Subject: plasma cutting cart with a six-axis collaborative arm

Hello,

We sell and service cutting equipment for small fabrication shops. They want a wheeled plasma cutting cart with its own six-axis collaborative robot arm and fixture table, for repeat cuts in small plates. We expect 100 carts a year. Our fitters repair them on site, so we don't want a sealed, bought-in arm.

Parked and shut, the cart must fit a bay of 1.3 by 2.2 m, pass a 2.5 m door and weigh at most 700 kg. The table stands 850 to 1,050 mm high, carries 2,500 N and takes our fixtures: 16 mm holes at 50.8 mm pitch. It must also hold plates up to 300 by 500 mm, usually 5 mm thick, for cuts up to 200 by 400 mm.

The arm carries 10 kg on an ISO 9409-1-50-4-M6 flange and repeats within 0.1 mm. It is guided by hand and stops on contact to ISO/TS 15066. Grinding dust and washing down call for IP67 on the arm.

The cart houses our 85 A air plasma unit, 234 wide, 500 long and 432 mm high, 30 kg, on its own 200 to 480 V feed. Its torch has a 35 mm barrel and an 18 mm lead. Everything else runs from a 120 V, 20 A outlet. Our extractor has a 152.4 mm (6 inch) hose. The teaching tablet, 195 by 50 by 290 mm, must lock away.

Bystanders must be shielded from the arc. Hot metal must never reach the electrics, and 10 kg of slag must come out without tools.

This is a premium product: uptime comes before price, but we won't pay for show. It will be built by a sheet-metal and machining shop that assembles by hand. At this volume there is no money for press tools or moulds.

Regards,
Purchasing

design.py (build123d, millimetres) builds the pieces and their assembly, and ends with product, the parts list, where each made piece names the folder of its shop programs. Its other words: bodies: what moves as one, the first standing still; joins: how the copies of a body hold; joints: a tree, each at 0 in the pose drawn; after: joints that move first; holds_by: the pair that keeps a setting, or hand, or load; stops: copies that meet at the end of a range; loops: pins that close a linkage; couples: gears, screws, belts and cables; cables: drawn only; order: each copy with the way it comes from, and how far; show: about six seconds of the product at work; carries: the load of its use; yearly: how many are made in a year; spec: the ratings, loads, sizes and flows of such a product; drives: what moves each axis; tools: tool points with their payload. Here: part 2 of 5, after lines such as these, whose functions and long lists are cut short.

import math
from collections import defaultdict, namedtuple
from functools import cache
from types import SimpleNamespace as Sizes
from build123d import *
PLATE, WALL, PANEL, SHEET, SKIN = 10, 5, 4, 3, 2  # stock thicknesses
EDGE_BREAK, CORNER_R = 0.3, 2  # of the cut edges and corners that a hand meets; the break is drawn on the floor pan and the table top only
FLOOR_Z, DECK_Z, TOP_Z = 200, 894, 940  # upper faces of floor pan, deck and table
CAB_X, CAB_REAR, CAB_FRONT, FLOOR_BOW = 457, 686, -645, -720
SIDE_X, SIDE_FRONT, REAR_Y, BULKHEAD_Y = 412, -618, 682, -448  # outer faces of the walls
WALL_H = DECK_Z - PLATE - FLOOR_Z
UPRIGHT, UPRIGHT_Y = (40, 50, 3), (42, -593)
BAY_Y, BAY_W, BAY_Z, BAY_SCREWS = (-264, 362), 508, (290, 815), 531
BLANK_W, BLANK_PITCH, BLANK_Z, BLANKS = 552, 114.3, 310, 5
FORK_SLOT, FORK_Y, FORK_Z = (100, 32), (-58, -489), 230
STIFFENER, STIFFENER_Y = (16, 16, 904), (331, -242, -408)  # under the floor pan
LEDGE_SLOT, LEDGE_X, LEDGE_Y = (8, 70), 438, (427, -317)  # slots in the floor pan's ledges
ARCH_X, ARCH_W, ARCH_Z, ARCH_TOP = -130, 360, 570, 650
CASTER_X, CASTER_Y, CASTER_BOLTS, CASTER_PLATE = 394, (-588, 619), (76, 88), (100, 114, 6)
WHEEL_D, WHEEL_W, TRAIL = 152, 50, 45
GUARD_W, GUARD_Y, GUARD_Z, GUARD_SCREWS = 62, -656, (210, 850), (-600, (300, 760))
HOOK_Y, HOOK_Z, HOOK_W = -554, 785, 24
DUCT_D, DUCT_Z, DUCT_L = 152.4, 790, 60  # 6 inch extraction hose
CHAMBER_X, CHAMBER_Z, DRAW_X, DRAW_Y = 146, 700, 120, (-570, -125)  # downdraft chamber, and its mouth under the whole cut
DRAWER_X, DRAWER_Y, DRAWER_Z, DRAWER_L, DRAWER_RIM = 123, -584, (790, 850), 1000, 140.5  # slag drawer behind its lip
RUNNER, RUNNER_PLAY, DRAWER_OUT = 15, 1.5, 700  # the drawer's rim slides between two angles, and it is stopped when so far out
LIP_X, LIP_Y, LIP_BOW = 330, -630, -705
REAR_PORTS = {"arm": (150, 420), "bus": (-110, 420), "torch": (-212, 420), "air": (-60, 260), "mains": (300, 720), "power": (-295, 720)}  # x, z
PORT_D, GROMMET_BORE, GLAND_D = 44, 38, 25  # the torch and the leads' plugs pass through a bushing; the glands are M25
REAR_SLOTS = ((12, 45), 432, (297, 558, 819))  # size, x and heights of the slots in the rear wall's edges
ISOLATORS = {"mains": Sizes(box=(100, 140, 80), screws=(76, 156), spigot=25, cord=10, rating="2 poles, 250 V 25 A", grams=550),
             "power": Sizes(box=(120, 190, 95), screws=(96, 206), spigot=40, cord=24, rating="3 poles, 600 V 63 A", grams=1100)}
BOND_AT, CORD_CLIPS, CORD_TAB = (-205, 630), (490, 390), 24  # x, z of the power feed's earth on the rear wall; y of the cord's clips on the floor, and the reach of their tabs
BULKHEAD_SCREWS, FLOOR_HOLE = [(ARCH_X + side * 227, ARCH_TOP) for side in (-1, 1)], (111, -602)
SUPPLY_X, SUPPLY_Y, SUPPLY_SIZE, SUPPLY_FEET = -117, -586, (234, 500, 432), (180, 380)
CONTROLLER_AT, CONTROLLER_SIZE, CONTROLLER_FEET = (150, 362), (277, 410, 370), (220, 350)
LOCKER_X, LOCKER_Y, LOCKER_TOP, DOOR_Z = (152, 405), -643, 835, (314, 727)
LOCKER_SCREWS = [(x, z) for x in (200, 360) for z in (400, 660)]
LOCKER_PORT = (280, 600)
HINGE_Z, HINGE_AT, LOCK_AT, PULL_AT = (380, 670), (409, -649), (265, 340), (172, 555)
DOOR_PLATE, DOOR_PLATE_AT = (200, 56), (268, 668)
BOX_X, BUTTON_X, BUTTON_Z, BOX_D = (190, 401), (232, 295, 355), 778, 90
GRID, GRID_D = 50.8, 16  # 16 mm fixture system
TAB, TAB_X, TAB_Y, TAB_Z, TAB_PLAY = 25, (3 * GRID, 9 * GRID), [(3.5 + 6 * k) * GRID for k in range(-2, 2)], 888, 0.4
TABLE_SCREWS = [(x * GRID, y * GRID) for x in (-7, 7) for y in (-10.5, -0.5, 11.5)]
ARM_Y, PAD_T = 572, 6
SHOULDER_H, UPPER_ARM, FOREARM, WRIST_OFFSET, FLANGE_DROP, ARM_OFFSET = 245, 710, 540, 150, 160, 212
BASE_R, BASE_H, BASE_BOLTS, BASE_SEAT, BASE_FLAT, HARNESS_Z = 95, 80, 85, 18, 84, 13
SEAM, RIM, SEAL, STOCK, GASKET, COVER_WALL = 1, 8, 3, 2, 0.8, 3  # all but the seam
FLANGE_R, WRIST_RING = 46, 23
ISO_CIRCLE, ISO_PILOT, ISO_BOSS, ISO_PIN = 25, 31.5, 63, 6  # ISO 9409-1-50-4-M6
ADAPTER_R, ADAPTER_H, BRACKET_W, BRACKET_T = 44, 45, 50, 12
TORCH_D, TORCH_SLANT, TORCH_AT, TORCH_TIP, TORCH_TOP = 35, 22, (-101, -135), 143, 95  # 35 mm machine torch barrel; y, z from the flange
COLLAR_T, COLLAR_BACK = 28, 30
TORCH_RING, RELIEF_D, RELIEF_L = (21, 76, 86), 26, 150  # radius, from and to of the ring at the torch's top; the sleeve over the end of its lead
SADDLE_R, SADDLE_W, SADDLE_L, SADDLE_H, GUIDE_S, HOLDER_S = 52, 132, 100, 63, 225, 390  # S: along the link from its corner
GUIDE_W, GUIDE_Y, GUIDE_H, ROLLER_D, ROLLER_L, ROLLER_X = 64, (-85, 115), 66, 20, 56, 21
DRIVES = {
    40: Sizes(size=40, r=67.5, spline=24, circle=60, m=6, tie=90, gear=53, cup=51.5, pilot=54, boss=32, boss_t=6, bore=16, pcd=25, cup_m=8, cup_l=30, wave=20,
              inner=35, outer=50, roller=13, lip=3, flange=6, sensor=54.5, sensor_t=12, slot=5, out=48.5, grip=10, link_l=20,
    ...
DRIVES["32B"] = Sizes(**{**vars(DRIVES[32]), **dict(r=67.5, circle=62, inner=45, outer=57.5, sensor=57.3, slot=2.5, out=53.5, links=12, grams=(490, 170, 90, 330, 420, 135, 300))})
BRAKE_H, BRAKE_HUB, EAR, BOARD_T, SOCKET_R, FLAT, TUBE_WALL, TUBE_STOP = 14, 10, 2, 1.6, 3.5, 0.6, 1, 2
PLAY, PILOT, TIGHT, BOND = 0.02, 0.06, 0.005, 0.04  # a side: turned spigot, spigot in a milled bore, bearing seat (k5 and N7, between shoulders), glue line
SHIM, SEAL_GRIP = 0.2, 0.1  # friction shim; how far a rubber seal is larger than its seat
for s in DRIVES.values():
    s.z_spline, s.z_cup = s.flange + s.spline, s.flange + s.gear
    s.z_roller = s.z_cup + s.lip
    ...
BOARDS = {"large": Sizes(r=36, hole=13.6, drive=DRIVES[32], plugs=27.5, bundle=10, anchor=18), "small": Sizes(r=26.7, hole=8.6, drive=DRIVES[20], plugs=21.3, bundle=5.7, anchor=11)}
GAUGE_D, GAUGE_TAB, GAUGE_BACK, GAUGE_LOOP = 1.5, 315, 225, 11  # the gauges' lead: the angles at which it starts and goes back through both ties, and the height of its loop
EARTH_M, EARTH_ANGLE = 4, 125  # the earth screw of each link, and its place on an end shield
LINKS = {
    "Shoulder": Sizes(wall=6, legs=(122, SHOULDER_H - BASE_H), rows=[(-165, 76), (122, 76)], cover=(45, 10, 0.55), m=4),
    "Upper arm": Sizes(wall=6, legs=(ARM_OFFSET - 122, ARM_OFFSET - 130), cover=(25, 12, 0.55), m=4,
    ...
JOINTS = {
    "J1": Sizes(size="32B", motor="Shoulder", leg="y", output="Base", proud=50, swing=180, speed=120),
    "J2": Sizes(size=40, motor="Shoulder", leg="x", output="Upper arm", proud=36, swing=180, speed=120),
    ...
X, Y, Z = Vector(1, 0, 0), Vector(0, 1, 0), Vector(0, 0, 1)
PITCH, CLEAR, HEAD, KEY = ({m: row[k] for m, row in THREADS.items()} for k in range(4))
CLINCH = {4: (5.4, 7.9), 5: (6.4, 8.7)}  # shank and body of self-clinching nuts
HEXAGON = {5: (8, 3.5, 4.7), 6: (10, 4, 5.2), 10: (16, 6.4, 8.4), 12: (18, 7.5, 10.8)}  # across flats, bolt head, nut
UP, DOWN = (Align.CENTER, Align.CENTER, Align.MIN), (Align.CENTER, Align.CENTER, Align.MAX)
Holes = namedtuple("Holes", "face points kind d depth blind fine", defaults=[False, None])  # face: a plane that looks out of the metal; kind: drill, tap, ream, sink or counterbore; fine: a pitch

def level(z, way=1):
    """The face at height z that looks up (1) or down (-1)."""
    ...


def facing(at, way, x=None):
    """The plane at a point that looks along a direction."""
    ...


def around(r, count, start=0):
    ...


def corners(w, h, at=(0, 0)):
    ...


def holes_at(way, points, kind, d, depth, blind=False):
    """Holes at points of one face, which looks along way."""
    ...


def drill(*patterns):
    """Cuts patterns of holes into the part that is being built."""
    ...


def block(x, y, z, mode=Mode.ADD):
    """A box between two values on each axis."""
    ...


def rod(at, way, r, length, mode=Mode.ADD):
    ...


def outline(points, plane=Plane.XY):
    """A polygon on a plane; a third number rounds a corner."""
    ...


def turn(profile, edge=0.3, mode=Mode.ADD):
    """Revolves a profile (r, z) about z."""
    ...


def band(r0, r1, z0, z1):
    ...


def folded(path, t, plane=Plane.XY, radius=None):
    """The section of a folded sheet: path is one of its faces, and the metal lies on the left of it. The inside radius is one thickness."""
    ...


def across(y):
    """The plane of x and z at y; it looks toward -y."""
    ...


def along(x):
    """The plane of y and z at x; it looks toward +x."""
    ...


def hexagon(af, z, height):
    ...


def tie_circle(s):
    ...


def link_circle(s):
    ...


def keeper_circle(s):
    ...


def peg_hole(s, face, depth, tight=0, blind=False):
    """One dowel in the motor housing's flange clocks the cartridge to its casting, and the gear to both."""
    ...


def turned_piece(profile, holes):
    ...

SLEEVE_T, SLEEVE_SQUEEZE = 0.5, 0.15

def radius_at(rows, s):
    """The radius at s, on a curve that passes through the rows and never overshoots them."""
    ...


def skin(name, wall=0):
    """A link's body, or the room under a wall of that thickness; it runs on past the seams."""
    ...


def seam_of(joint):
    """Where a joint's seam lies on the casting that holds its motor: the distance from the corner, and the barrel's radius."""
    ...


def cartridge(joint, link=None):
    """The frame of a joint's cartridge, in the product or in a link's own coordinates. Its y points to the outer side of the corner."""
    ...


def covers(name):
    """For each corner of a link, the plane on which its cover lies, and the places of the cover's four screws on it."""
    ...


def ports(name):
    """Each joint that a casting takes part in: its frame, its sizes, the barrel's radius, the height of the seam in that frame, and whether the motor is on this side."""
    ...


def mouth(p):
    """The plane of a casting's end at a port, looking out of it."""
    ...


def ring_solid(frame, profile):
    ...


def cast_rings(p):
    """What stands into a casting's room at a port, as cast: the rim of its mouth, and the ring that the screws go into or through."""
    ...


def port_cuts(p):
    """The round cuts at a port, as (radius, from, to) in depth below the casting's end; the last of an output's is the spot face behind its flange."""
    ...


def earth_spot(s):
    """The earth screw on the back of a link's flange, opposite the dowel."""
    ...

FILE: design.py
def port_holes(p):
    """A motor's seat has two reliefs for the tips of the keepers. The upper arm has one earth screw, at its lower end."""
    s = p.s
    if p.motor:
        return [Holes(p.frame, tie_circle(s), "tap", s.m, s.seat + 0.5), Holes(p.frame, [(0, s.socket)], "counterbore", 10, s.seat + 0.5), peg_hole(s, p.frame, s.seat + 0.5),
                Holes(p.frame, keeper_circle(s), "counterbore", s.m + 1, 1.5, True)]
    face = Plane(p.frame.origin + p.frame.z_dir * s.z_face, p.frame.x_dir, -p.frame.z_dir)
    return [Holes(face, link_circle(s), "drill", CLEAR[s.m], s.grip), Holes(face, [(s.out, 0)], "ream", s.pin, s.grip)] + [Holes(face, [earth_spot(s)], "tap", EARTH_M, s.grip)] * (p.joint != "J3")


def cover_holes(name):
    return [Holes(plane, points, "tap", LINKS[name].m, 2 * LINKS[name].m, True) for plane, points in covers(name)]


def beyond(plane, size=400):
    """All that lies in front of a plane, near its origin."""
    return Solid.make_box(size, size, size / 2, Plane(plane.from_local_coords((-size / 2, -size / 2, 0)), plane.x_dir, plane.z_dir))


def past(p, stock=0):
    return Solid.make_cylinder(p.r + 25, 260, mouth(p).offset(stock))


@cache
def cast_room(name):
    """The hollow that the sand core leaves: the room, less rims, rings and the bosses for the covers' screws."""
    link = LINKS[name]
    with BuildPart() as room:
        add(skin(name, link.wall))
        for p in ports(name):
            add(cast_rings(p), mode=Mode.SUBTRACT)
        for plane, points in covers(name):
            add([ring_solid(Plane(plane.location * Pos(x, y)), [(0, 6), (link.m + 2.5, 6), (link.m + 2.5, -3 * link.m - 3, 2), (0, -3 * link.m - 3)]) for x, y in points], mode=Mode.SUBTRACT)
    return room.part


def link_casting(name):
    with BuildPart() as casting:
        add(skin(name))
        add(cast_room(name), mode=Mode.SUBTRACT)
        add([past(p) for p in ports(name)], mode=Mode.SUBTRACT)
        add([beyond(plane, 500) for plane, _ in covers(name)], mode=Mode.SUBTRACT)
        for p in ports(name):
            for r, start, end in port_cuts(p):
                with Locations(mouth(p).offset(-start).location):
                    Cylinder(r, end - start, align=DOWN, mode=Mode.SUBTRACT)
            drill(*port_holes(p))
        drill(*cover_holes(name))
    return casting.part


def make_shoulder():
    return link_casting("Shoulder")


def make_upper_arm():
    return link_casting("Upper arm")


def make_elbow():
    return link_casting("Elbow")


def make_forearm():
    return link_casting("Forearm")


def make_wrist():
    return link_casting("Wrist")


COVER_SEAT = {4: 6, 3: 5}  # from the casting to the screw's head
POCKET_RUN, POCKET_SLANT = 16, 25  # how far a screw's pocket runs out through the cover's side, and its angle to the corner's axis
COVER_LAND = 1  # the upper arm's covers run out at a flat angle, so their rim is cut square to this height


def screw_pockets(face, points, width):
    """On a face of a cover, a slot from each screw outward: so its pocket meets the skin squarely and leaves no thin lip."""
    with BuildSketch(face) as slots:
        for x, y in points:
            with Locations(Pos(x, y) * Rot(0, 0, 90 - math.copysign(90, x) + math.copysign(POCKET_SLANT, x * y))):
                SlotCenterPoint((POCKET_RUN / 2, 0), (POCKET_RUN, 0), width)
    return slots.sketch


@cache
def cover_shell(name, corner, wall):
    """What lies beyond a cover's plane, hollow to that wall and with four columns for the screws, which join the wall at their full width."""
    link, (plane, points) = LINKS[name], covers(name)[corner]
    with BuildPart() as room:
        add(skin(name, wall))
        add(beyond(plane.offset(-4), 500), mode=Mode.INTERSECT)
        extrude(screw_pockets(plane.offset(-5), points, 2 * (link.m + 2)), 70, mode=Mode.SUBTRACT)
    with BuildPart() as shell:
        add(skin(name))
        add(beyond(plane.offset(GASKET), 500), mode=Mode.INTERSECT)
        if name == "Upper arm":
            land = plane.offset(GASKET + COVER_LAND)
            section = (shell.part & beyond(land, 500)).faces().filter_by(land).sort_by(SortBy.AREA)[-1]
            extrude(section.translate(plane.z_dir * -5), 100, plane.z_dir, mode=Mode.INTERSECT)
        add(room.part, mode=Mode.SUBTRACT)
        extrude(screw_pockets(plane.offset(COVER_SEAT[link.m]), points, HEAD[link.m] + 1), 70, mode=Mode.SUBTRACT)
        drill(Holes(plane.offset(80), points, "drill", CLEAR[link.m], 80))
    return shell.part


def light_arc(r0, r1, width, trim=0):
    """An arc over the back of the shoulder's corner."""
    with BuildPart() as arc:
        turn(band(r0, r1, -width / 2, width / 2), 0)
        block((-100, -trim), (-100, -trim), (-20, 20), Mode.INTERSECT)
    return arc.part


LIGHT_W = 8


def make_cover(name, corner=0):
    with BuildPart() as cover:
        add(cover_shell(name, corner, COVER_WALL))
        if name == "Shoulder":
            ball = radius_at(LINKS[name].rows, 0)
            add(light_arc(ball - 1.2, ball + 2, LIGHT_W + 0.4, 1.8), mode=Mode.SUBTRACT)
            rod(Vector(-1, -1, 0).normalized() * (ball - 5), (-1, -1, 0), 2, 6, Mode.SUBTRACT)
    return cover.part


def make_status_light():
    ball = radius_at(LINKS["Shoulder"].rows, 0)
    return light_arc(ball - 1.18, ball + 0.8, LIGHT_W, 2)


def make_gasket(name, corner=0):
    """Cut from 1 mm sheet to the cover's rim, and drawn unsqueezed."""
    plane = covers(name)[corner][0].offset(GASKET)
    rim = cover_shell(name, corner, COVER_WALL).faces().filter_by(plane).sort_by(SortBy.AREA)[-1]
    with BuildPart() as gasket:
        extrude(plane.to_local_coords(rim), 1, dir=Z)
    return gasket.part


# ---------------------------------------------------------------- base and flange
BASE_FACE = BASE_H - JOINTS["J1"].proud
PLUG_W, PLUG_SCREWS, PLUG_Z, PLUG_REAR = 50.8, (39.7, 39.7), 26, (34, 13)  # square flange and rear body of a MIL-DTL-5015 receptacle, shell 28
# The receptacle stands off on a housing. With the pocket in the base, its wires have 36 behind the contacts.
HOUSING_W, HOUSING_L, HOUSING_BORE, HOUSING_SCREWS, PLUG_POCKET = 72, 36, 40, (59, 28), (43, 13)
HOUSING_RING, HOUSING_GROOVE = (44, 1.5), (2, 1.15)  # O-ring between housing and base, and width and depth of its groove
BUS_SOCKET_Y, BUS_THREAD, BUS_OUT = 14, (16, 1.5), (26, 34)  # the M12 socket in the housing's side: its place, its thread, and the reach and outlet of its angled plug
BUSH_D, BUSH_T, BASE_WASHER = 11, 2, (8.4, 21, 4)  # the bolts' insulating bushes, and the DIN 7349 washers that spread 12 kN over them
BASE_PIN, BASE_PINS = (10, 24), [(-83, 0), (83, 0)]  # two insulating dowels set the arm on the deck
PAD_RING, PAD_GROOVE = (140, 2.5), (3.3, 1.95)  # O-ring under the base, and width and depth of its groove
PAD_RING_R = sum(PAD_RING) / 2
BASE_BORE, BASE_EARTH, CLIP_SCREW, CLIP_R, CLIP_TAB = 30, (-38, 0), (16, 38), 9, 1.4  # the earth screw and the harness clip under the web


def base():
    s, r = DRIVES[JOINTS["J1"].size], seam_of("J1")[1]
    top, web = BASE_H - SEAM / 2, BASE_FACE - s.grip
    profile = [(64, 0), (BASE_R, 0, 0.5), (BASE_R, 32), (r - 1.5, top - 4), (r - 1.5, top, 0.5), (s.r + 1, top), (s.r + 1, BASE_FACE + 2), (s.sensor, BASE_FACE + 2),
               (s.sensor, BASE_FACE), (BASE_BORE, BASE_FACE), (BASE_BORE, web), (64, web)]
    frame, rear = cartridge("J1"), facing((0, BASE_FLAT, PLUG_Z), Y)
    return profile, [Holes(level(BASE_FACE), link_circle(s), "drill", CLEAR[s.m], s.grip), Holes(level(BASE_FACE), [(s.out * frame.x_dir.X, s.out * frame.x_dir.Y)], "ream", s.pin, s.grip),
                     Holes(level(BASE_SEAT), around(BASE_BOLTS, 4, 45), "drill", BUSH_D, BASE_SEAT),
                     Holes(rear, [(0, 0)], "counterbore", *PLUG_POCKET, True), holes_at(Y, [(0, BASE_FLAT, HARNESS_Z + 1)], "counterbore", 18, BASE_FLAT - 61, True),
                     Holes(rear, corners(*HOUSING_SCREWS), "tap", 4, 11, True), Holes(level(0, -1), BASE_PINS, "ream", BASE_PIN[0], 11, True),
                     holes_at(-Z, [(*CLIP_SCREW, web), (*BASE_EARTH, web)], "tap", EARTH_M, s.grip)]


BOLT_POCKET = 22


def make_base():
    profile, holes = base()
    with BuildPart() as foot:
        turn(profile)
        with BuildSketch(level(BASE_SEAT)):
            with PolarLocations(BASE_BOLTS + 10, 4, 45):
                SlotCenterToCenter(20, BOLT_POCKET)
        extrude(amount=BASE_H, mode=Mode.SUBTRACT)
        block((-50, 50), (BASE_FLAT, BASE_R + 1), (0, BASE_H), Mode.SUBTRACT)
        drill(*holes)
    return foot.part


def make_p_clip(r, band_t, reach, m):
    """Its loop lies round the y axis; its tab is screwed to the face above."""
    with BuildPart() as clip:
        with BuildSketch(across(1.25 * m)):
            Circle(r)
            with Locations((0, r)):
                Rectangle(reach + 1.25 * m, CLIP_TAB, align=(Align.MIN, Align.MAX))
            Circle(r - band_t, mode=Mode.SUBTRACT)
        extrude(amount=2.5 * m)
        drill(Holes(level(r), [(reach, 0)], "drill", CLEAR[m], CLIP_TAB))
    return clip.part


def housing_holes():
    rear = facing((0, HOUSING_L, 0), Y)
    return [Holes(rear, corners(*HOUSING_SCREWS), "drill", CLEAR[4], HOUSING_L), Holes(rear, corners(*PLUG_SCREWS), "tap", 3, 8, True),
            Holes(facing((-HOUSING_W / 2, BUS_SOCKET_Y, 0), -X), [(0, 0)], "tap", BUS_THREAD[0], (HOUSING_W - HOUSING_BORE) / 2 + 2, fine=BUS_THREAD[1])]


def make_connector_housing():
    """It lies on the base's flat at y = 0."""
    middle, (width, depth) = sum(HOUSING_RING) / 2, HOUSING_GROOVE
    with BuildPart() as housing:
        with BuildSketch(across(HOUSING_L)):
            RectangleRounded(HOUSING_W, PLUG_W, 5)
            Circle(HOUSING_BORE / 2, mode=Mode.SUBTRACT)
        extrude(amount=HOUSING_L)
        with BuildSketch(across(depth)):
            Circle(middle + width / 2)
            Circle(middle - width / 2, mode=Mode.SUBTRACT)
        extrude(amount=depth, mode=Mode.SUBTRACT)
        drill(*housing_holes())
    return housing.part


def make_base_pad():
    with BuildPart() as pad:
        with BuildSketch():
            Circle(BASE_R + 5)
            with PolarLocations(BASE_BOLTS, 4, 45):
                Circle(CLEAR[8] / 2, mode=Mode.SUBTRACT)
            with Locations(*BASE_PINS):
                Circle(CLEAR[BASE_PIN[0]] / 2, mode=Mode.SUBTRACT)
        extrude(amount=PAD_T)
        with BuildSketch(level(PAD_T)):
            Circle(PAD_RING_R + PAD_GROOVE[0] / 2)
            Circle(PAD_RING_R - PAD_GROOVE[0] / 2, mode=Mode.SUBTRACT)
        extrude(amount=-PAD_GROOVE[1], mode=Mode.SUBTRACT)
    return pad.part


def make_o_ring(bore, cord):
    with BuildPart() as ring:
        Torus((bore + cord) / 2, cord / 2)
    return ring.part


def make_insulating_bush():
    r, bore = BUSH_D / 2 - 0.1, 4.15
    return turned_piece([(bore, 0.5 - BASE_SEAT), (r, 0.5 - BASE_SEAT), (r, 0), (BOLT_POCKET / 2 - 0.5, 0), (BOLT_POCKET / 2 - 0.5, BUSH_T), (bore, BUSH_T)], [])


def make_base_washer():
    bore, outside, t = BASE_WASHER
    return turned_piece(band(bore / 2, outside / 2, 0, t), [])


HOOD_OUT = (48, 72)  # x and y of the hood's outlet


def make_base_connector():
    """The receptacle with its plug and angled hood, which turns the arm cable aside, behind the cabinet."""
    x, y = HOOD_OUT
    with BuildPart() as plug:
        with BuildSketch(across(4)):
            RectangleRounded(PLUG_W, PLUG_W, 5)
        extrude(amount=4)
        rod((0, 0, 0), -Y, PLUG_REAR[0] / 2, PLUG_REAR[1])
        rod((0, 0, 0), Y, 22, y + 17)
        rod((0, 20, 0), Y, 25, 22)
        rod((0, y, 0), X, 15, x)
        drill(holes_at(Y, [(u, 4, v) for u, v in corners(*PLUG_SCREWS)], "drill", CLEAR[3], 4))
    return plug.part


BUS_STUD = 10


def make_bus_connector():
    """The socket with its angled plug; z points out of the housing, and the cable leaves toward +x."""
    reach, outlet = BUS_OUT
    with BuildPart() as plug:
        Cylinder(BUS_THREAD[0] / 2, BUS_STUD, align=DOWN)
        hexagon(19, 0, 4)
        rod((0, 0, 4), Z, 7.5, reach + 3)
        rod((0, 0, reach), X, 6.5, outlet)
    return plug.part


def wrist_ring():
    """The green ring that closes the wrist round the last gear and carries its face seal; in the cartridge's frame."""
    s, r, top = DRIVES[JOINTS["J6"].size], seam_of("J6")[1], WRIST_RING - SEAM / 2
    return [(s.r + BOND, 0), (r, 0), (r - 0.5, top), (r - RIM + SEAL, top), (r - RIM + SEAL, top - SEAL), (s.r + BOND, top - SEAL)], []


def make_wrist_ring():
    return turned_piece(*wrist_ring())


FLANGE_FACE, FLANGE_BORE = FLANGE_DROP - LINKS["Wrist"].legs[1], 12


def tool_flange():
    s, top, low = DRIVES[JOINTS["J6"].size], FLANGE_FACE, WRIST_RING + SEAM / 2
    profile = [(s.r + 3, low), (FLANGE_R, low), (FLANGE_R, top - 4, 1), (ISO_BOSS / 2, top - 4), (ISO_BOSS / 2, top), (ISO_PILOT / 2, top, 0.5), (ISO_PILOT / 2, top - 5), (FLANGE_BORE, top - 5),
               (FLANGE_BORE, s.z_face), (s.sensor, s.z_face), (s.sensor, s.z_face - 2), (s.r + 3, s.z_face - 2)]
    plate = top - s.z_face
    return profile, [Holes(level(top), link_circle(s), "drill", CLEAR[s.m], plate), Holes(level(top), link_circle(s), "counterbore", 6, plate - s.grip, True),
                     Holes(level(top), [(s.out, 0)], "ream", s.pin, plate), Holes(level(top), around(ISO_CIRCLE, 4, 45), "tap", 6, plate + 2),
                     Holes(level(top), [(0, ISO_CIRCLE)], "ream", ISO_PIN, plate + 2)]


def gauge_spots(s):
    """Where the strain gauges' lead rises from its tab, and where it runs along the cable tube."""
    return around(s.tube + 3, 1, GAUGE_TAB) + around(min(s.tube - TUBE_WALL - SLEEVE_T, BOARDS[s.board].bundle) - 1, 1, GAUGE_BACK)


def make_flange_grommet():
    """It closes the flange's bore, and grips the teach button's leads and the loop of the gauges' lead; its slit membranes are drawn as round holes"""
    s, top = DRIVES[JOINTS["J6"].size], FLANGE_FACE - 5
    return turned_piece(band(2.1, FLANGE_BORE + SEAL_GRIP, s.z_face + 0.5, top), [Holes(level(top), gauge_spots(s), "drill", GAUGE_D, top - s.z_face)])


def make_tool_flange():
    return turned_piece(*tool_flange())


# ---------------------------------------------------------------- torch mount; the adapter's z points away from the flange, the bracket's toward it
def tool_adapter():
    pilot = ISO_PILOT / 2 - 2 * PLAY  # ISO 9409-1 spigot, eased so that it goes in together with the dowel
    profile = [(12, -4), (pilot, -4, 0.5), (pilot, 0), (ADAPTER_R, 0, 1), (ADAPTER_R, ADAPTER_H, 1), (18, ADAPTER_H), (18, 6), (12, 6)]
    return profile, [Holes(level(ADAPTER_H), around(ISO_CIRCLE, 4, 45), "drill", CLEAR[6], ADAPTER_H), Holes(level(0, -1), [(0, -ISO_CIRCLE)], "ream", ISO_PIN - 2 * TIGHT, 8, True),
                     Holes(facing((0, ADAPTER_FLAT, ADAPTER_H / 2), Y), [(0, 0)], "tap", 12, ADAPTER_FLAT - 16)]


ADAPTER_FLAT = 41


def make_tool_adapter():
    profile, holes = tool_adapter()
    with BuildPart() as adapter:
        turn(profile)
        block((-30, 30), (ADAPTER_FLAT, ADAPTER_R + 1), (0, ADAPTER_H), Mode.SUBTRACT)
        drill(*holes)
    return adapter.part


def make_teach_button():
    return turned_piece([(0, -16), (6, -16), (6, 0), (7.5, 0), (7.5, 2), (5, 2), (5, 3.5), (0, 3.5)], [])


TORCH_UP = Vector(0, -math.sin(math.radians(TORCH_SLANT)), math.cos(math.radians(TORCH_SLANT)))
TORCH = Plane((0, *TORCH_AT), X, TORCH_UP)  # from the flange's centre; its y points back to the bracket
COLLAR_SCREWS, LEG_T = 17, 14


def bracket_outline():
    seat = [TORCH.from_local_coords((0, COLLAR_BACK + back, up)) for back, up in ((0, 22), (0, -16), (LEG_T, -16), (LEG_T, 24))]
    (a, b, c, d), top, low = [(p.Y, p.Z) for p in seat], -ADAPTER_H, -ADAPTER_H - BRACKET_T
    return [(36, top), (-46, top, 6), (a[0], top - 28, 6), a, b, c, (*d, 9), (d[0], low - 24, 9), (-40, low, 9), (36, low)]


def bracket_holes():
    seat = [TORCH.from_local_coords((x, COLLAR_BACK, 0)) for x in (-COLLAR_SCREWS, COLLAR_SCREWS)]
    return [Holes(level(-ADAPTER_H), around(ISO_CIRCLE, 4, 45), "drill", CLEAR[6], BRACKET_T), holes_at(-TORCH.y_dir, seat, "drill", CLEAR[5], LEG_T)]


def make_torch_bracket():
    with BuildPart() as bracket:
        extrude(outline(bracket_outline(), along(-BRACKET_W / 2)), BRACKET_W)
        drill(*bracket_holes())
    return bracket.part


COLLAR_LUG, COLLAR_SLIT = (11, -38), 2  # half the width of the pinch lugs, and their end


def collar_outline():
    (x, y), half = COLLAR_LUG, BRACKET_W / 2
    return [(half, COLLAR_BACK), (-half, COLLAR_BACK), (-half, -12, 12), (-x, -23, 4.5), (-x, y, 2), (x, y, 2), (x, -23, 4.5), (half, -12, 12)]


def collar_holes():
    x, y = COLLAR_LUG[0], COLLAR_LUG[1] + 6
    return [holes_at(Y, [(side * COLLAR_SCREWS, COLLAR_BACK, 0) for side in (-1, 1)], "tap", 5, 13, True),
            holes_at(-X, [(-x, y, 0)], "drill", CLEAR[5], x), holes_at(X, [(x, y, 0)], "tap", 5, x)]


def make_torch_collar():
    """A slit collar: one screw across the slit draws it shut on the barrel."""
    with BuildPart() as collar:
        extrude(outline(collar_outline(), level(-COLLAR_T / 2)), COLLAR_T)
        Hole(TORCH_D / 2)
        block((-COLLAR_SLIT / 2, COLLAR_SLIT / 2), (COLLAR_LUG[1] - 1, 0), (-COLLAR_T, COLLAR_T), Mode.SUBTRACT)
        drill(*collar_holes())
    return collar.part


def make_torch():
    """A ring nut at the barrel's top holds the lead's strain relief."""
    r, (ring, low, high) = TORCH_D / 2 - PLAY, TORCH_RING
    return turned_piece([(0, -TORCH_TIP + 45), (14, -TORCH_TIP + 45), (14, -24), (r, -18), (r, low), (ring, low, 1), (ring, high, 1), (RELIEF_D / 2, high), (RELIEF_D / 2, TORCH_TOP), (0, TORCH_TOP)], [])


def make_cartridge_tip():
    z = -TORCH_TIP
    return turned_piece([(0, z + 3), (1, z + 3), (1, z), (6, z), (13, z + 6), (14, z + 10), (14, z + 45), (0, z + 45)], [])


# ---------------------------------------------------------------- lead guide; the arm's tube lies along y
U_BOLT_X, SADDLE_SCREWS = SADDLE_R + 3, 30


def saddle_holes():
    return [Holes(level(SADDLE_H), [(0, -SADDLE_SCREWS), (0, SADDLE_SCREWS)], "drill", CLINCH[5][0], SHEET)]


def make_saddle():
    with BuildPart() as saddle:
        half = SADDLE_L / 2
        extrude(folded([(half, 18), (half, SADDLE_H), (-half, SADDLE_H), (-half, 18)], SHEET, along(-SADDLE_W / 2)), SADDLE_W)
        rod((0, -SADDLE_L, 0), Y, SADDLE_R + PLAY, 2 * SADDLE_L, Mode.SUBTRACT)
        drill(Holes(level(SADDLE_H), [(-U_BOLT_X, 0), (U_BOLT_X, 0)], "drill", 7, SHEET), *saddle_holes())
        drill(Holes(across(-half), [(-U_BOLT_X + 1, 41), (U_BOLT_X - 1, 41)], "drill", 10, SADDLE_L))
    return saddle.part


def make_u_bolt():
    with BuildPart() as bolt:
        with BuildLine(Plane.XZ):
            leg = Line((-U_BOLT_X, SADDLE_H + 10), (-U_BOLT_X, 0))
            ThreePointArc(leg @ 1, (0, -U_BOLT_X), (U_BOLT_X, 0))
            Line((U_BOLT_X, 0), (U_BOLT_X, SADDLE_H + 10))
        with BuildSketch(level(SADDLE_H + 10)):
            with Locations((-U_BOLT_X, 0)):
                Circle(3)
        sweep()
    return bolt.part


GUIDE_ROLLERS = [(GUIDE_Y[0] + 34, GUIDE_H - 2), (GUIDE_Y[1] - 45, GUIDE_H + 2)]  # y, z of the two rollers that lie across
CAGE_Z, CAGE_OUT, CAGE_BACK = 8, 34, 3  # CAGE_BACK: how far a cage's flanges lie behind the face of its roller
BED_INSET, BED_Z = 9, 24  # the lead lies on a roller just inside each end of the guide
BED_ROLLERS = [(GUIDE_Y[0] + BED_INSET, BED_Z), (GUIDE_Y[1] - BED_INSET, BED_Z)]


def make_guide_floor():
    with BuildPart() as floor:
        block((SHEET - GUIDE_W / 2, GUIDE_W / 2 - SHEET), GUIDE_Y, (0, SHEET))
        drill(Holes(level(SHEET), saddle_holes()[0].points, "drill", CLEAR[5], SHEET))
    return floor.part


def make_guide_cheek():
    y0, y1 = GUIDE_Y
    with BuildPart() as cheek:
        extrude(outline([(y0, 0, 2), (y1, 0, 2), (y1, GUIDE_H + 6, 4), (y1 - 25, GUIDE_H + 14, 20), (0, GUIDE_H + 24, 120), (y0, GUIDE_H + 6, 4)], along(0)), SHEET)
        drill(Holes(along(SHEET), GUIDE_ROLLERS + BED_ROLLERS, "drill", CLEAR[5], SHEET))
    return cheek.part


def make_roller_cage():
    """Its web lies on a cheek of the guide, at x = 0; the roller stands past the cheek's end, toward +y. The flanges are cut back where the lead swings out."""
    half, reach = GUIDE_W / 2, GUIDE_W / 2 - ROLLER_X + ROLLER_D / 2 - CAGE_BACK
    with BuildPart() as cage:
        extrude(folded([(-reach, -half), (SHEET, -half), (SHEET, half), (-reach, half)], SHEET, across(CAGE_OUT)), CAGE_OUT - 3)
        block((0, SHEET), (-22, 3), (9 - half, half - 9))
        extrude(outline([(-reach, CAGE_OUT - 12), (10 - reach, CAGE_OUT), (-reach, CAGE_OUT)], level(-half)), GUIDE_W, mode=Mode.SUBTRACT)
        drill(Holes(level(half), [(ROLLER_X - half, CAGE_OUT - 15)], "drill", CLEAR[5], GUIDE_W),
              Holes(along(SHEET), [(-BED_INSET, side * (CAGE_Z + half - BED_Z)) for side in (-1, 1)], "drill", CLEAR[5], SHEET))
    return cage.part


def roller():
    return [(2.6, -ROLLER_L / 2, 0), (ROLLER_D / 2, -ROLLER_L / 2), (ROLLER_D / 2, ROLLER_L / 2), (2.6, ROLLER_L / 2, 0)], []


def make_roller():
    return turned_piece(*roller())


EYE_AT = (-SADDLE_L / 2, 44)  # y of the eye's face, and the height of its hole


def make_lead_eye():
    y, z = EYE_AT
    with BuildPart() as eye:
        extrude(folded([(y, z + 30), (y, 0), (SADDLE_SCREWS + 12, 0)], SHEET, along(-30)), 60)
        rod((0, y - 1, z), Y, PORT_D / 2, SHEET + 2, Mode.SUBTRACT)
        drill(Holes(level(SHEET), saddle_holes()[0].points, "drill", CLEAR[5], SHEET))
    return eye.part


# ---------------------------------------------------------------- cabinet; flat plates lie on z = 0
def bowed(half, rear, front, apex, plane=Plane.XY):
    """A plate's outline with a front edge that bows out."""
    with BuildSketch(plane) as sketch:
        with BuildLine():
            Polyline((half, front), (half, rear), (-half, rear), (-half, front))
            ThreePointArc((-half, front), (0, apex), (half, front))
        make_face()
        fillet(sketch.vertices(), CORNER_R)
    return sketch.sketch


CASTERS = [(side * CASTER_X, y) for y in CASTER_Y for side in (-1, 1)]
CASTER_HOLES = [p for at in CASTERS for p in corners(*CASTER_BOLTS, at)]
UNIT_FEET = [*corners(*SUPPLY_FEET, (SUPPLY_X, SUPPLY_Y + SUPPLY_SIZE[1] / 2)), *corners(*CONTROLLER_FEET, CONTROLLER_AT)]
BASE_HOLES = [(x, y + ARM_Y) for x, y in around(BASE_BOLTS, 4, 45)]
PE_AT = [(-300, -290), (-300, -330)]  # bare spots for the earth wires of controller and table
CORD_SCREWS = [(REAR_PORTS["power"][0] + CORD_TAB, y) for y in CORD_CLIPS]
WORK_AT, TABLE_PE_AT = (-6 * GRID, -6.5 * GRID), (-7 * GRID, -6.5 * GRID)  # bare spots under the table for work lead and earth
# Both are reached from the left bay, through a window in the deck. Their wires pass a bushing in its cover, which slides down them
WINDOW_AT, WINDOW, WINDOW_LAP, DECK_PORT = (-6.5 * GRID, -366), (100, 124), 18, (-6.5 * GRID, -398)
WINDOW_SCREWS = corners(WINDOW[0] + WINDOW_LAP, WINDOW[1] - 2 * WINDOW_LAP, WINDOW_AT)


def outer_bolt(p):
    """A caster's outer bolts pass through the ledge and take nuts; the inner ones are screwed into the pan."""
    return abs(p[0]) > CASTER_X


def floor_holes():
    top = level(PLATE)
    return [Holes(top, PE_AT + CORD_SCREWS, "tap", 6, PLATE), Holes(top, [p for p in CASTER_HOLES if not outer_bolt(p)], "tap", 10, PLATE), Holes(top, [*UNIT_FEET, FLOOR_HOLE], "drill", 7.5, PLATE),
            Holes(top, [p for p in CASTER_HOLES if outer_bolt(p)], "drill", CLEAR[10], PLATE)]


def make_floor_pan(edge=EDGE_BREAK):
    with BuildPart() as pan:
        with BuildSketch():
            add(bowed(CAB_X, CAB_REAR, CAB_FRONT, FLOOR_BOW))
            with Locations(*[(side * LEDGE_X, y) for side in (-1, 1) for y in LEDGE_Y]):
                Rectangle(*LEDGE_SLOT, mode=Mode.SUBTRACT)
        extrude(amount=PLATE)
        if edge:
            chamfer(pan.edges().filter_by(Plane.XY), edge)
        drill(*floor_holes())
    return pan.part


def draught_mouth():
    with Locations((0, sum(DRAW_Y) / 2)):
        RectangleRounded(2 * DRAW_X, DRAW_Y[1] - DRAW_Y[0], 10, mode=Mode.SUBTRACT)


def deck_holes():
    return [Holes(level(PLATE), BASE_HOLES, "tap", 8, PLATE), Holes(level(PLATE), TABLE_SCREWS, "tap", 10, PLATE), Holes(level(PLATE), WINDOW_SCREWS, "tap", 5, PLATE),
            Holes(level(PLATE), [(x, y + ARM_Y) for x, y in BASE_PINS], "ream", BASE_PIN[0] - 2 * PLAY, PLATE)]


def make_deck():
    with BuildPart() as deck:
        with BuildSketch():
            with Locations((0, (CAB_REAR + CAB_FRONT) / 2)):
                RectangleRounded(2 * CAB_X, CAB_REAR - CAB_FRONT, 5)
            draught_mouth()
            with Locations(WINDOW_AT):
                RectangleRounded(*WINDOW, 10, mode=Mode.SUBTRACT)
        extrude(amount=PLATE)
        drill(*deck_holes())
    return deck.part


def make_terminal_cover():
    with BuildPart() as cover:
        with BuildSketch():
            with Locations(WINDOW_AT):
                RectangleRounded(WINDOW[0] + 2 * WINDOW_LAP, WINDOW[1] + WINDOW_LAP, 5)
        extrude(amount=SKIN)
        drill(Holes(level(SKIN), WINDOW_SCREWS, "drill", CLEAR[5], SKIN), Holes(level(SKIN), [DECK_PORT], "drill", PORT_D, SKIN))
    return cover.part


HOOK_SCREWS = [(HOOK_Y, HOOK_Z - 46), (HOOK_Y, HOOK_Z - 64)]


def side_wall_holes():
    """Each bay has a column of holes at either side, for blank plates or for drawers."""
    columns = [(y + side * BAY_SCREWS / 2, BLANK_Z + (k - 1) * BLANK_PITCH / 3) for y in BAY_Y for side in (-1, 1) for k in range(3 * BLANKS)]
    return [Holes(along(WALL), columns + HOOK_SCREWS, "tap", 5, WALL), Holes(along(WALL), [(GUARD_SCREWS[0], z) for z in GUARD_SCREWS[1]], "tap", 4, WALL)]


def make_side_wall():
    with BuildPart() as wall:
        with BuildSketch(along(0)):
            with Locations((SIDE_FRONT, FLOOR_Z)):
                Rectangle(REAR_Y - WALL - SIDE_FRONT, WALL_H, align=Align.MIN)
            with Locations(*[(y, sum(BAY_Z) / 2) for y in BAY_Y]):
                RectangleRounded(BAY_W, BAY_Z[1] - BAY_Z[0], 6, mode=Mode.SUBTRACT)
            with Locations(*[(y, FORK_Z) for y in FORK_Y]):
                RectangleRounded(*FORK_SLOT, 8, mode=Mode.SUBTRACT)
        extrude(amount=WALL)
        drill(*side_wall_holes())
    return wall.part


def rear_wall_holes():
    return [Holes(across(-WALL), [p for name, size in ISOLATORS.items() for p in corners(*size.screws, REAR_PORTS[name])], "tap", 5, WALL), Holes(across(-WALL), [BOND_AT], "tap", 6, WALL)]

def make_rear_wall():
    size, x, heights = REAR_SLOTS
    with BuildPart() as wall:
        with BuildSketch(across(0)):
            with Locations((0, FLOOR_Z + WALL_H / 2)):
                Rectangle(2 * CAB_X - 10, WALL_H)
            with Locations((0, DUCT_Z)):
                Circle(DUCT_D / 2 - SHEET, mode=Mode.SUBTRACT)
            for name, at in REAR_PORTS.items():
                with Locations(at):
                    Circle(PORT_D / 2 if name == "torch" else (ISOLATORS[name].spigot if name in ISOLATORS else GLAND_D) / 2 + 0.25, mode=Mode.SUBTRACT)
            with Locations(*[(side * x, z) for side in (-1, 1) for z in heights]):
                RectangleRounded(*size, 3, mode=Mode.SUBTRACT)
            with Locations((0, 560)):
                with GridLocations(130, 24, 5, 4):
                    SlotOverall(100, 10, mode=Mode.SUBTRACT)  # cooling air for supply and controller
        extrude(amount=WALL)
        drill(*rear_wall_holes())
    return wall.part


PAN_X, RUNNER_Z = DRAWER_X + SKIN, (DRAWER_Z[1] - SKIN, DRAWER_Z[1] + RUNNER_PLAY)  # the pan's outside; the faces under and over its rim
EAR_Z = RUNNER_Z[0] - RUNNER  # the chamber's sides run on above this height, through the bulkhead to the drawer's front
CATCH_Z, CATCH_W, CATCH_T, CATCH_NOSE, CATCH_DEPTH = 818, 24, 0.8, 45, 3.8  # a leaf at each side of the drawer
CATCH_SCREWS = [(side * (PAN_X + 13), CATCH_Z + step) for side in (-1, 1) for step in (-6, 6)]
SHIELD_Z, SHIELD_LAP = DRAWER_Z[0] - 14, 15  # the fixed floor under the front of the drawer, and how far its sides lap the chamber's
# The drawer's stop: a lug on the pan's left side runs against the pin of a spring plunger in the shield
STOP_Y, STOP_Z, STOP_LUG = -540, DRAWER_Z[0] + 7, (8.5, 45, 6)
STOP_THREAD, STOP_PIN, STOP_STROKE, STOP_BODY, STOP_NUT = (16, 1.5), 8, 8, 27, 13
SWITCH_AT, SWITCH_THREAD, SWITCH_L, SWITCH_GAP = (DRAWER_Y + DRAWER_L - 12, 815), (12, 1), 50, 2.5  # y, z of the switch that finds the rear end of the shut pan


def bulkhead_holes():
    return [Holes(across(0), LOCKER_SCREWS + CATCH_SCREWS + BULKHEAD_SCREWS, "tap", 4, PANEL)]


def make_bulkhead():
    with BuildPart() as wall:
        with BuildSketch(across(0)):
            with Locations((0, FLOOR_Z + WALL_H / 2)):
                Rectangle(2 * (SIDE_X - WALL), WALL_H)
            with BuildLine():
                left, right = ARCH_X - ARCH_W / 2, ARCH_X + ARCH_W / 2
                Polyline((left, ARCH_Z), (left, FLOOR_Z - 1), (right, FLOOR_Z - 1), (right, ARCH_Z))
                ThreePointArc((right, ARCH_Z), (ARCH_X, ARCH_TOP), (left, ARCH_Z))
            make_face(mode=Mode.SUBTRACT)
            half = [(PAN_X + 2, DRAWER_Z[0] - 2, 2), (PAN_X + 2, EAR_Z - TAB_PLAY), (CHAMBER_X + TAB_PLAY, EAR_Z - TAB_PLAY), (CHAMBER_X + TAB_PLAY, DECK_Z)]
            add(outline(half + [(-x, *rest) for x, *rest in half[::-1]]), mode=Mode.SUBTRACT)
            with Locations((-PAN_X, DRAWER_Z[0] - 2)):
                Rectangle(2 * (STOP_LUG[0] + 2.5), 15, align=(Align.CENTER, Align.MIN), mode=Mode.SUBTRACT)  # the stop's lug passes here
            with Locations(LOCKER_PORT):
                Circle(PORT_D / 2, mode=Mode.SUBTRACT)
        extrude(amount=-PANEL)
        drill(*bulkhead_holes())
    return wall.part


def make_upright():
    w, h, t = UPRIGHT
    with BuildPart() as upright:
        with BuildSketch():
            RectangleRounded(w, h, 1.5 * t)
            RectangleRounded(w - 2 * t, h - 2 * t, 0.5 * t, mode=Mode.SUBTRACT)
        extrude(amount=WALL_H)
    return upright.part


def make_stiffener():
    with BuildPart() as bar:
        Box(STIFFENER[2], *STIFFENER[:2])
    return bar.part


def make_blank_plate():
    with BuildPart() as plate:
        with BuildSketch():
            RectangleRounded(BLANK_W, BLANK_PITCH - 2.5, 2)
            with GridLocations(BAY_SCREWS, BLANK_PITCH / 3, 2, 3):
                Circle(3, mode=Mode.SUBTRACT)
        extrude(amount=SKIN)
    return plate.part


CHAMBER_Y = (DRAWER_Y + PANEL, REAR_Y - WALL)


def chamber_holes():
    return [Holes(along(CHAMBER_X), [SWITCH_AT], "tap", SWITCH_THREAD[0], PANEL, fine=SWITCH_THREAD[1])]


def make_chamber():
    """The downdraft trough under the deck: bulkhead and rear wall close its ends. In front of the bulkhead the shield is its floor."""
    with BuildPart() as trough:
        path = [(-CHAMBER_X, DECK_Z - PLATE), (-CHAMBER_X, CHAMBER_Z), (CHAMBER_X, CHAMBER_Z), (CHAMBER_X, DECK_Z - PLATE)]
        extrude(folded(path, PANEL, across(CHAMBER_Y[1])), CHAMBER_Y[1] - CHAMBER_Y[0])
        block((-CAB_X, CAB_X), (DRAWER_Y, BULKHEAD_Y + PANEL), (0, EAR_Z), Mode.SUBTRACT)
        drill(*chamber_holes())
    return trough.part


def shield_holes():
    return [holes_at(-X, [(-CHAMBER_X - PANEL, STOP_Y, STOP_Z)], "drill", STOP_THREAD[0] + 1, PANEL)]


def make_slag_shield():
    """It lies under all of the draught mouth that is in front of the bulkhead, so nothing drops on the supply while the drawer is out."""
    x, top = CHAMBER_X + PANEL, EAR_Z + SHIELD_LAP
    with BuildPart() as shield:
        extrude(folded([(-x, top), (-x, SHIELD_Z), (x, SHIELD_Z), (x, top)], PANEL, across(BULKHEAD_Y)), BULKHEAD_Y - CHAMBER_Y[0])
        drill(*shield_holes())
    return shield.part


def make_weld_nut():
    with BuildPart() as nut:
        hexagon(24, 0, STOP_NUT)
        Hole(STOP_THREAD[0] / 2)
    return nut.part


def make_plunger_body():
    """z points to the knob. The pin's collar runs in its chamber; the spring behind the collar isn't drawn"""
    r, bore, low, top = STOP_THREAD[0] / 2, STOP_PIN / 2 + 0.03, 4 - STOP_BODY, 8 + STOP_STROKE - STOP_BODY
    with BuildPart() as body:
        turn([(bore, -STOP_BODY, 0), (r, -STOP_BODY, 0.8), (r, 0), (bore, 0), (bore, top), (r - 2, top), (r - 2, low), (bore, low)], 0)
        hexagon(19, 0, 8)
        Hole(bore)
    return body.part


def make_plunger_pin():
    r, tip, low = STOP_PIN / 2, -STOP_BODY - STOP_STROKE, 4 - STOP_BODY
    return turned_piece([(0, tip), (r, tip, 1), (r, low), (r + 1.8, low), (r + 1.8, low + 4), (r, low + 4), (r, 8.2), (9, 8.2), (9, 20), (15.5, 25), (15.5, 31), (10, 34), (0, 34)], [])


def make_stop_lug():
    """It stands out toward +x. Its square end meets the pin; its ramp pushes the pin back as the drawer is put in."""
    out, length, t = STOP_LUG
    with BuildPart() as lug:
        extrude(outline([(0, 0), (out, 0), (out, 15), (1, length), (0, length)], level(-t / 2)), t)
    return lug.part


def make_drawer_switch():
    """Its sensing face lies on z = 0."""
    return turned_piece(band(0, SWITCH_THREAD[0] / 2, 0, SWITCH_L), [])


def make_switch_nut():
    with BuildPart() as nut:
        hexagon(HEXAGON[SWITCH_THREAD[0]][0], 0, 6)
        Hole(SWITCH_THREAD[0] / 2)
    return nut.part


def make_chamber_face():
    """It closes the chamber over the drawer, whose front stops on it."""
    with BuildPart() as face:
        block((-CHAMBER_X, CHAMBER_X), (0, PANEL), (RUNNER_Z[1], DECK_Z - PLATE))
    return face.part


def make_runner():
    with BuildPart() as angle:
        extrude(outline([(0, 0), (RUNNER, 0), (RUNNER, SHEET), (SHEET, SHEET), (SHEET, RUNNER), (0, RUNNER)], level(-DRAWER_L / 2)), DRAWER_L)
    return angle.part


def make_drawer_catch():
    """Its foot lies on y = 0 and the pan's side on x = 0. The nose stands in a slot of the pan, and takes about 25 N to pull out."""
    arm, flank = 4, 4 + CATCH_DEPTH
    with BuildPart() as catch:
        path = [(arm, -CATCH_NOSE - flank), (-CATCH_DEPTH, -CATCH_NOSE), (arm, flank - CATCH_NOSE), (arm, 0), (20, 0)]
        extrude(folded(path[::-1], CATCH_T, level(-CATCH_W / 2), 2), CATCH_W)
        drill(holes_at(Y, [(x - PAN_X, 0, z - CATCH_Z) for x, z in CATCH_SCREWS if x > 0], "drill", CLEAR[4], CATCH_T))
    return catch.part


def make_duct_collar():
    with BuildPart() as collar:
        turn(band(DUCT_D / 2 - SHEET, DUCT_D / 2, 0, DUCT_L), 0)
    return collar.part


def make_slag_pan():
    """Each side has two slots for the catch: one holds the drawer shut, the other holds it at its stop."""
    low, top = DRAWER_Z[0], RUNNER_Z[0]
    with BuildPart() as pan:
        extrude(folded([(-DRAWER_RIM, top), (-PAN_X, top), (-PAN_X, low), (PAN_X, low), (PAN_X, top), (DRAWER_RIM, top)], SKIN, across(DRAWER_L)), DRAWER_L)
        with BuildSketch(along(0)):
            with Locations(*[(BULKHEAD_Y - CATCH_NOSE - DRAWER_Y + out, CATCH_Z) for out in (0, DRAWER_OUT)]):
                Rectangle(2 * CATCH_DEPTH - 0.3, CATCH_W + 4)
        extrude(amount=PAN_X + 1, both=True, mode=Mode.SUBTRACT)
    return pan.part


def make_slot_cap():
    """It closes a catch's slot inside the pan, and lies on the pan's side at z = 0; the catch's nose stands in its hollow."""
    r, depth = CATCH_W / 2 + 3, 3
    return turned_piece([(0, depth), (r, depth), (r, 0, 0), (r + 3, 0), (r + 3, depth + SKIN), (0, depth + SKIN)], [])


PAN_END_H = 24  # low, so that the draught has the duct's area above it


def make_pan_end():
    with BuildPart() as end:
        with BuildSketch():
            RectangleRounded(2 * PAN_X, PAN_END_H, 3)
        extrude(amount=SHEET)
    return end.part


LIP_HOLES = [(side * DRAWER_X, LIP_Y + 18) for side in (-1, 1)]  # they hold it while its edges are broken, and it hangs by them for painting


def make_drawer_front():
    """Its flange closes the pan and stops on the chamber; its bowed lip has the hand slot."""
    top, neck = DRAWER_Z[1] + 9, CHAMBER_X + 2
    with BuildPart() as front:
        extrude(folded([(DRAWER_Y, DRAWER_Z[0] - 4), (DRAWER_Y, top), (LIP_BOW, top)], SHEET, along(-LIP_X)), 2 * LIP_X)
        with BuildSketch(level(DRAWER_Z[0] - 20)):
            with BuildLine():
                half = [(LIP_X, LIP_Y), (LIP_X, LIP_Y + 26), (neck, DRAWER_Y - 14), (neck, DRAWER_Y + 1)]
                Polyline(*half, *[(-x, y) for x, y in half[::-1]])
                ThreePointArc((-LIP_X, LIP_Y), (0, LIP_BOW + 1), (LIP_X, LIP_Y))
            make_face()
            with Locations((0, LIP_BOW + 38)):
                SlotOverall(240, 32, mode=Mode.SUBTRACT)
            with Locations(*LIP_HOLES):
                Circle(CLEAR[5] / 2, mode=Mode.SUBTRACT)
        extrude(amount=120, mode=Mode.INTERSECT)
    return front.part


def make_corner_guard():
    x = WALL - SIDE_X
    with BuildPart() as guard:
        extrude(folded([(x, GUARD_SCREWS[0] + 15), (x, GUARD_Y), (x + GUARD_W, GUARD_Y), (x + GUARD_W, GUARD_Y + 28)], SKIN, level(GUARD_Z[0])), GUARD_Z[1] - GUARD_Z[0])
        drill(Holes(along(x + SKIN), [(GUARD_SCREWS[0], z) for z in GUARD_SCREWS[1]], "drill", CLEAR[4], SKIN))
    return guard.part


def make_cable_hook():
    """Its back lies on x = 0, with the top bend at z = 0."""
    with BuildPart() as hook:
        extrude(folded([(0, -75), (0, 0), (-30, 0), (-70, -28), (-100, -28), (-135, -2)], WALL, across(HOOK_W / 2), 1.5 * WALL), HOOK_W)
        drill(Holes(along(0), [(0, z - HOOK_Z) for _, z in HOOK_SCREWS], "drill", CLEAR[5], WALL))
    return hook.part


def make_bushing(wall):
    """Four fingers snap behind a wall of that thickness."""
    r, bore, tip = PORT_D / 2 - 0.1, GROMMET_BORE / 2, -wall - 8
    with BuildPart() as bushing:
        turn([(r - 1.4, tip), (r - 0.6, tip), (r + 0.6, -wall - 1), (r + 0.6, -wall - 0.2), (r, -wall - 0.2), (r, 0), (r + 3, 0), (r + 3, 2.5), (bore, 2.5, 1), (bore, 0), (r - 1.4, -1)], 0)
        with Locations((0, 0, tip)):
            with PolarLocations(r, 4):
                Box(6, 8, -tip - 1, align=UP, mode=Mode.SUBTRACT)
    return bushing.part


GLAND_L = 30


def make_gland(d):
    """Its insert is drawn closed on a cable of that diameter."""
    with BuildPart() as gland:
        turn([(0, -13), (GLAND_D / 2, -13), (GLAND_D / 2, 0), (14, 0), (14, GLAND_L - 5), (11, GLAND_L), (0, GLAND_L)], 0)
        hexagon(30, 0, 6)
        hexagon(30, 10, 12)
        drill(Holes(level(GLAND_L), [(0, 0)], "drill", d, GLAND_L + 13))
    return gland.part


def make_gland_nut():
    with BuildPart() as nut:
        hexagon(32, 0, 6)
        Hole(GLAND_D / 2)
    return nut.part


ISOLATOR_FOOT = 4


def make_isolator(name):
    """z points out of the wall. The cord is gripped by the gland below; the load's cable leaves by the spigot at the back."""
    size = ISOLATORS[name]
    w, h, d = size.box
    with BuildPart() as box:
        with BuildSketch():
            RectangleRounded(w, size.screws[1] + 16, 6)
        extrude(amount=ISOLATOR_FOOT)
        with BuildSketch():
            RectangleRounded(w, h, 6)
        extrude(amount=d)
        rod((0, 0, -WALL - 3), Z, size.spigot / 2, WALL + 3)
        rod((0, -h / 2, d / 2), -Y, size.spigot / 2 + 3.5, GLAND_L)
        drill(Holes(level(d), [(0, 0)], "drill", 10.1, 15), Holes(level(ISOLATOR_FOOT), corners(*size.screws), "drill", CLEAR[5], ISOLATOR_FOOT))
    return box.part


def make_isolator_handle():
    """A padlock goes through its grip."""
    with BuildPart() as handle:
        turn([(0, -14), (5, -14), (5, 0.05), (30, 0.05), (30, 8, 1), (0, 8)], 0)
        extrude(outline([(-30, 8), (30, 8), (26, 30, 4), (-26, 30, 4)], along(-7)), 14)
        rod((-7, 14, 19), X, 4.5, 14, Mode.SUBTRACT)
    return handle.part


HEAVY_LUG = Sizes(mm2=16, t=2, w=18, length=38, z=6.5)  # tongue, and the place of the barrel's mouth
LUGS = {EARTH_M: Sizes(mm2=2.5, t=0.8, w=7, length=12, z=2.4), 6: HEAVY_LUG, 8: HEAVY_LUG}


def make_cable_lug(m):
    size = LUGS[m]
    with BuildPart() as lug:
        with BuildSketch():
            with Locations((0, -size.length / 4)):
                SlotCenterToCenter(size.length / 2, size.w, rotation=90)
            Circle(CLEAR[m] / 2, mode=Mode.SUBTRACT)
        extrude(amount=size.t)
        rod((0, -size.length, size.z), Y, 0.92 * size.z, 0.58 * size.length)
    return lug.part


# ---------------------------------------------------------------- casters; z = 0 is the floor
CASTER_TOP, AXLE_Z = FLOOR_Z - PLATE, WHEEL_D / 2


def caster_plate():
    w, h, t = CASTER_PLATE
    with BuildSketch(level(CASTER_TOP - t)) as plate:
        RectangleRounded(w, h, 10)
        with GridLocations(*CASTER_BOLTS, 2, 2):
            Circle(CLEAR[10] / 2, mode=Mode.SUBTRACT)
    extrude(plate.sketch, t)


def caster_fork(top, trail):
    half = WHEEL_W / 2
    extrude(outline([(-32, top), (32, top), (trail + 20, AXLE_Z + 6, 15), (trail + 12, AXLE_Z - 20, 14), (trail - 20, AXLE_Z - 18, 14)], along(-half - 5)), WHEEL_W + 10)
    block((-half - 1, half + 1), (-100, 100), (0, top - 6), Mode.SUBTRACT)
    rod((-half - 12, trail, AXLE_Z), X, 9, WHEEL_W + 24)


def make_swivel_plate():
    with BuildPart() as plate:
        caster_plate()
        z = CASTER_TOP - CASTER_PLATE[2]
        turn([(0, z - 9), (22, z - 9), (22, z - 6), (14, z - 6), (14, z), (0, z)], 0)
    return plate.part


def make_swivel_fork():
    with BuildPart() as fork:
        z = CASTER_TOP - CASTER_PLATE[2]
        caster_fork(z - 12, TRAIL)
        turn([(0, z - 13), (42, z - 13), (42, z - 0.02, 3), (14.05, z - 0.02), (14.05, z - 5.95), (22.5, z - 5.95), (22.5, z - 9.5), (0, z - 9.5)], 0)
    return fork.part


def make_rigid_fork():
    """With the pedal of its side brake."""
    with BuildPart() as fork:
        caster_fork(CASTER_TOP - CASTER_PLATE[2], 0)
        caster_plate()
        pedal = [(-80, AXLE_Z + 52, 4), (-22, AXLE_Z - 12, 12), (24, AXLE_Z - 8, 12), (70, AXLE_Z + 36), (125, AXLE_Z + 40), (125, AXLE_Z + 45), (20, AXLE_Z + 48)]
        extrude(outline(pedal, along(-WHEEL_W / 2 - 8)), 3)
        block((-WHEEL_W / 2 - 8, -WHEEL_W / 2 + 20), (85, 125), (AXLE_Z + 42, AXLE_Z + 45))
    return fork.part


def make_wheel():
    r, w = WHEEL_D / 2, WHEEL_W / 2
    half = [(9.05, w + 0.7), (22, w + 0.7), (24, 10), (r - 20, 10), (r - 17, w), (r - 5, w), (r - 1, w - 5), (r, w - 14)]
    with BuildPart() as wheel:
        turn([*half, *[(a, -b) for a, b in half[::-1]]], 0)
    return wheel.part


# ---------------------------------------------------------------- plasma supply and controller; y = 0 is the supply's front
CONSOLE = Plane((0, 22, 228), X, Vector(0, -120, 40))  # the sloping control panel
TORCH_SOCKET, WORK_SOCKET, RECESS = (-66, 120), (-66, 62), ((-108, -22), (28, 152), 14)
CAP_SEAMS = (84, 432)  # between the supply's end caps and its cover
CASE_SCREWS = [(y, z) for y in (CAP_SEAMS[0] + 10, CAP_SEAMS[1] - 12) for z in (20, 180, 330)] + [(sum(CAP_SEAMS) / 2, 20)]


def unit_feet(size):
    return Holes(level(0, -1), corners(*size), "drill", 6, 14)


def make_plasma_supply():
    w, length, h = SUPPLY_SIZE
    with BuildPart() as supply:
        profile = [(0, 0), (0, 168, 8), (42, 294, 8), (22, h - 4, 8), (52, h, 8), (72, 368, 10), (length - 60, 368, 10), (length - 48, 400, 6), (length - 16, 400, 6), (length, 330, 20), (length, 0)]
        extrude(outline(profile, along(-w / 2)), w)
        extrude(outline([(-w / 2, 0, 6), (w / 2, 0, 6), (w / 2, h, 28), (-w / 2, h, 28)], across(length)), length, mode=Mode.INTERSECT)
        with BuildSketch(across(length)):
            with Locations((0, 386)):
                SlotOverall(180, 22)
        extrude(amount=length, mode=Mode.SUBTRACT)
        with BuildSketch(CONSOLE.offset(5)):
            RectangleRounded(w - 34, 100, 8)
        extrude(amount=-8, mode=Mode.SUBTRACT)
        with BuildSketch(CONSOLE.offset(-3)):
            with GridLocations(w - 52, 82, 2, 2):
                Circle(3.5)  # the heads of the panel's screws
        extrude(amount=2)
        with BuildSketch(CONSOLE.offset(-3)):
            with Locations((-34, -28)):
                with GridLocations(26, 1, 2, 1):
                    RectangleRounded(20, 14, 3)  # its two keys
        extrude(amount=1)
        for y in CAP_SEAMS:
            with BuildSketch(across(y)):
                add(outline([(-w, -1), (w, -1), (w, h), (-w, h)]))
                add(outline([(1 - w / 2, -1), (w / 2 - 1, -1), (w / 2 - 1, 367), (1 - w / 2, 367)]), mode=Mode.SUBTRACT)
            extrude(amount=1.5, mode=Mode.SUBTRACT)
        for side in (-1, 1):
            drill(holes_at(X * side, [(side * w / 2, y, z) for y, z in CASE_SCREWS], "counterbore", 11, 3))
            for y, z in CASE_SCREWS:
                rod((side * (w / 2 - 3), y, z), X * side, 4, 2.5)
        block(RECESS[0], (0, RECESS[2]), RECESS[1], Mode.SUBTRACT)
        with BuildSketch(across(0)):
            with Locations((52, 90)):
                with GridLocations(1, 11, 1, 12):
                    Rectangle(104, 5)
        extrude(amount=-8, mode=Mode.SUBTRACT)
        drill(unit_feet(SUPPLY_FEET)._replace(face=facing((0, length / 2, 0), -Z)))
    return supply.part


def make_supply_sockets():
    (x0, x1), (z0, z1), depth = RECESS
    with BuildPart() as plate:
        block((x0 + 1, x1 - 1), (depth - 3, depth), (z0 + 1, z1 - 1))
        rod((TORCH_SOCKET[0], depth, TORCH_SOCKET[1]), -Y, 18, depth)
        rod((WORK_SOCKET[0], depth, WORK_SOCKET[1]), -Y, 11, depth)
    return plate.part


def make_supply_display():
    with BuildPart() as display:
        Box(54, 32, 3, align=UP)
    return display.part


def make_supply_knob():
    return turned_piece([(0, 0), (19, 0), (19, 6), (16, 8), (15, 18, 1), (0, 18)], [])


def make_controller():
    w, length, h = CONTROLLER_SIZE
    with BuildPart() as box:
        Box(w, length, h, align=UP)
        fillet(box.edges().filter_by(Axis.Z), 6)
        with BuildSketch(along(w / 2)):
            with Locations((0, h / 2)):
                with GridLocations(150, 16, 2, 8):
                    Rectangle(110, 7)
        extrude(amount=-4, mode=Mode.SUBTRACT)
        drill(unit_feet(CONTROLLER_FEET))
    return box.part


# ---------------------------------------------------------------- tablet locker and button box
DOOR_Y, HINGE_H = LOCKER_Y - SKIN, 50
HINGE_SCREWS = [z + step for z in HINGE_Z for step in (-15, 15)]
HINGE_X, HINGE_Y = LOCKER_X[1] - 17, LOCKER_Y + 12  # the screws in the door's leaf and in the locker's
PULL_SCREWS = [(PULL_AT[0], PULL_AT[1] + step) for step in (-50, 50)]
DOOR_PLATE_SCREWS = corners(DOOR_PLATE[0] - 16, DOOR_PLATE[1] - 16, DOOR_PLATE_AT)
BOX_SCREWS = [(x, DOOR_Y + 20) for x in (BOX_X[0] + 30, BOX_X[1] - 30)]
SHELF_X, SHELF_Z, CAM_Y, ROOF_PORT = (LOCKER_X[0] + SKIN, LOCKER_X[1] - SKIN), DOOR_Z[0] - 3, LOCKER_Y + 14, (LOCKER_PORT[0], -520)


def locker_holes():
    return [Holes(along(LOCKER_X[1]), [(HINGE_Y, z) for z in HINGE_SCREWS], "drill", CLINCH[4][0], SKIN)]
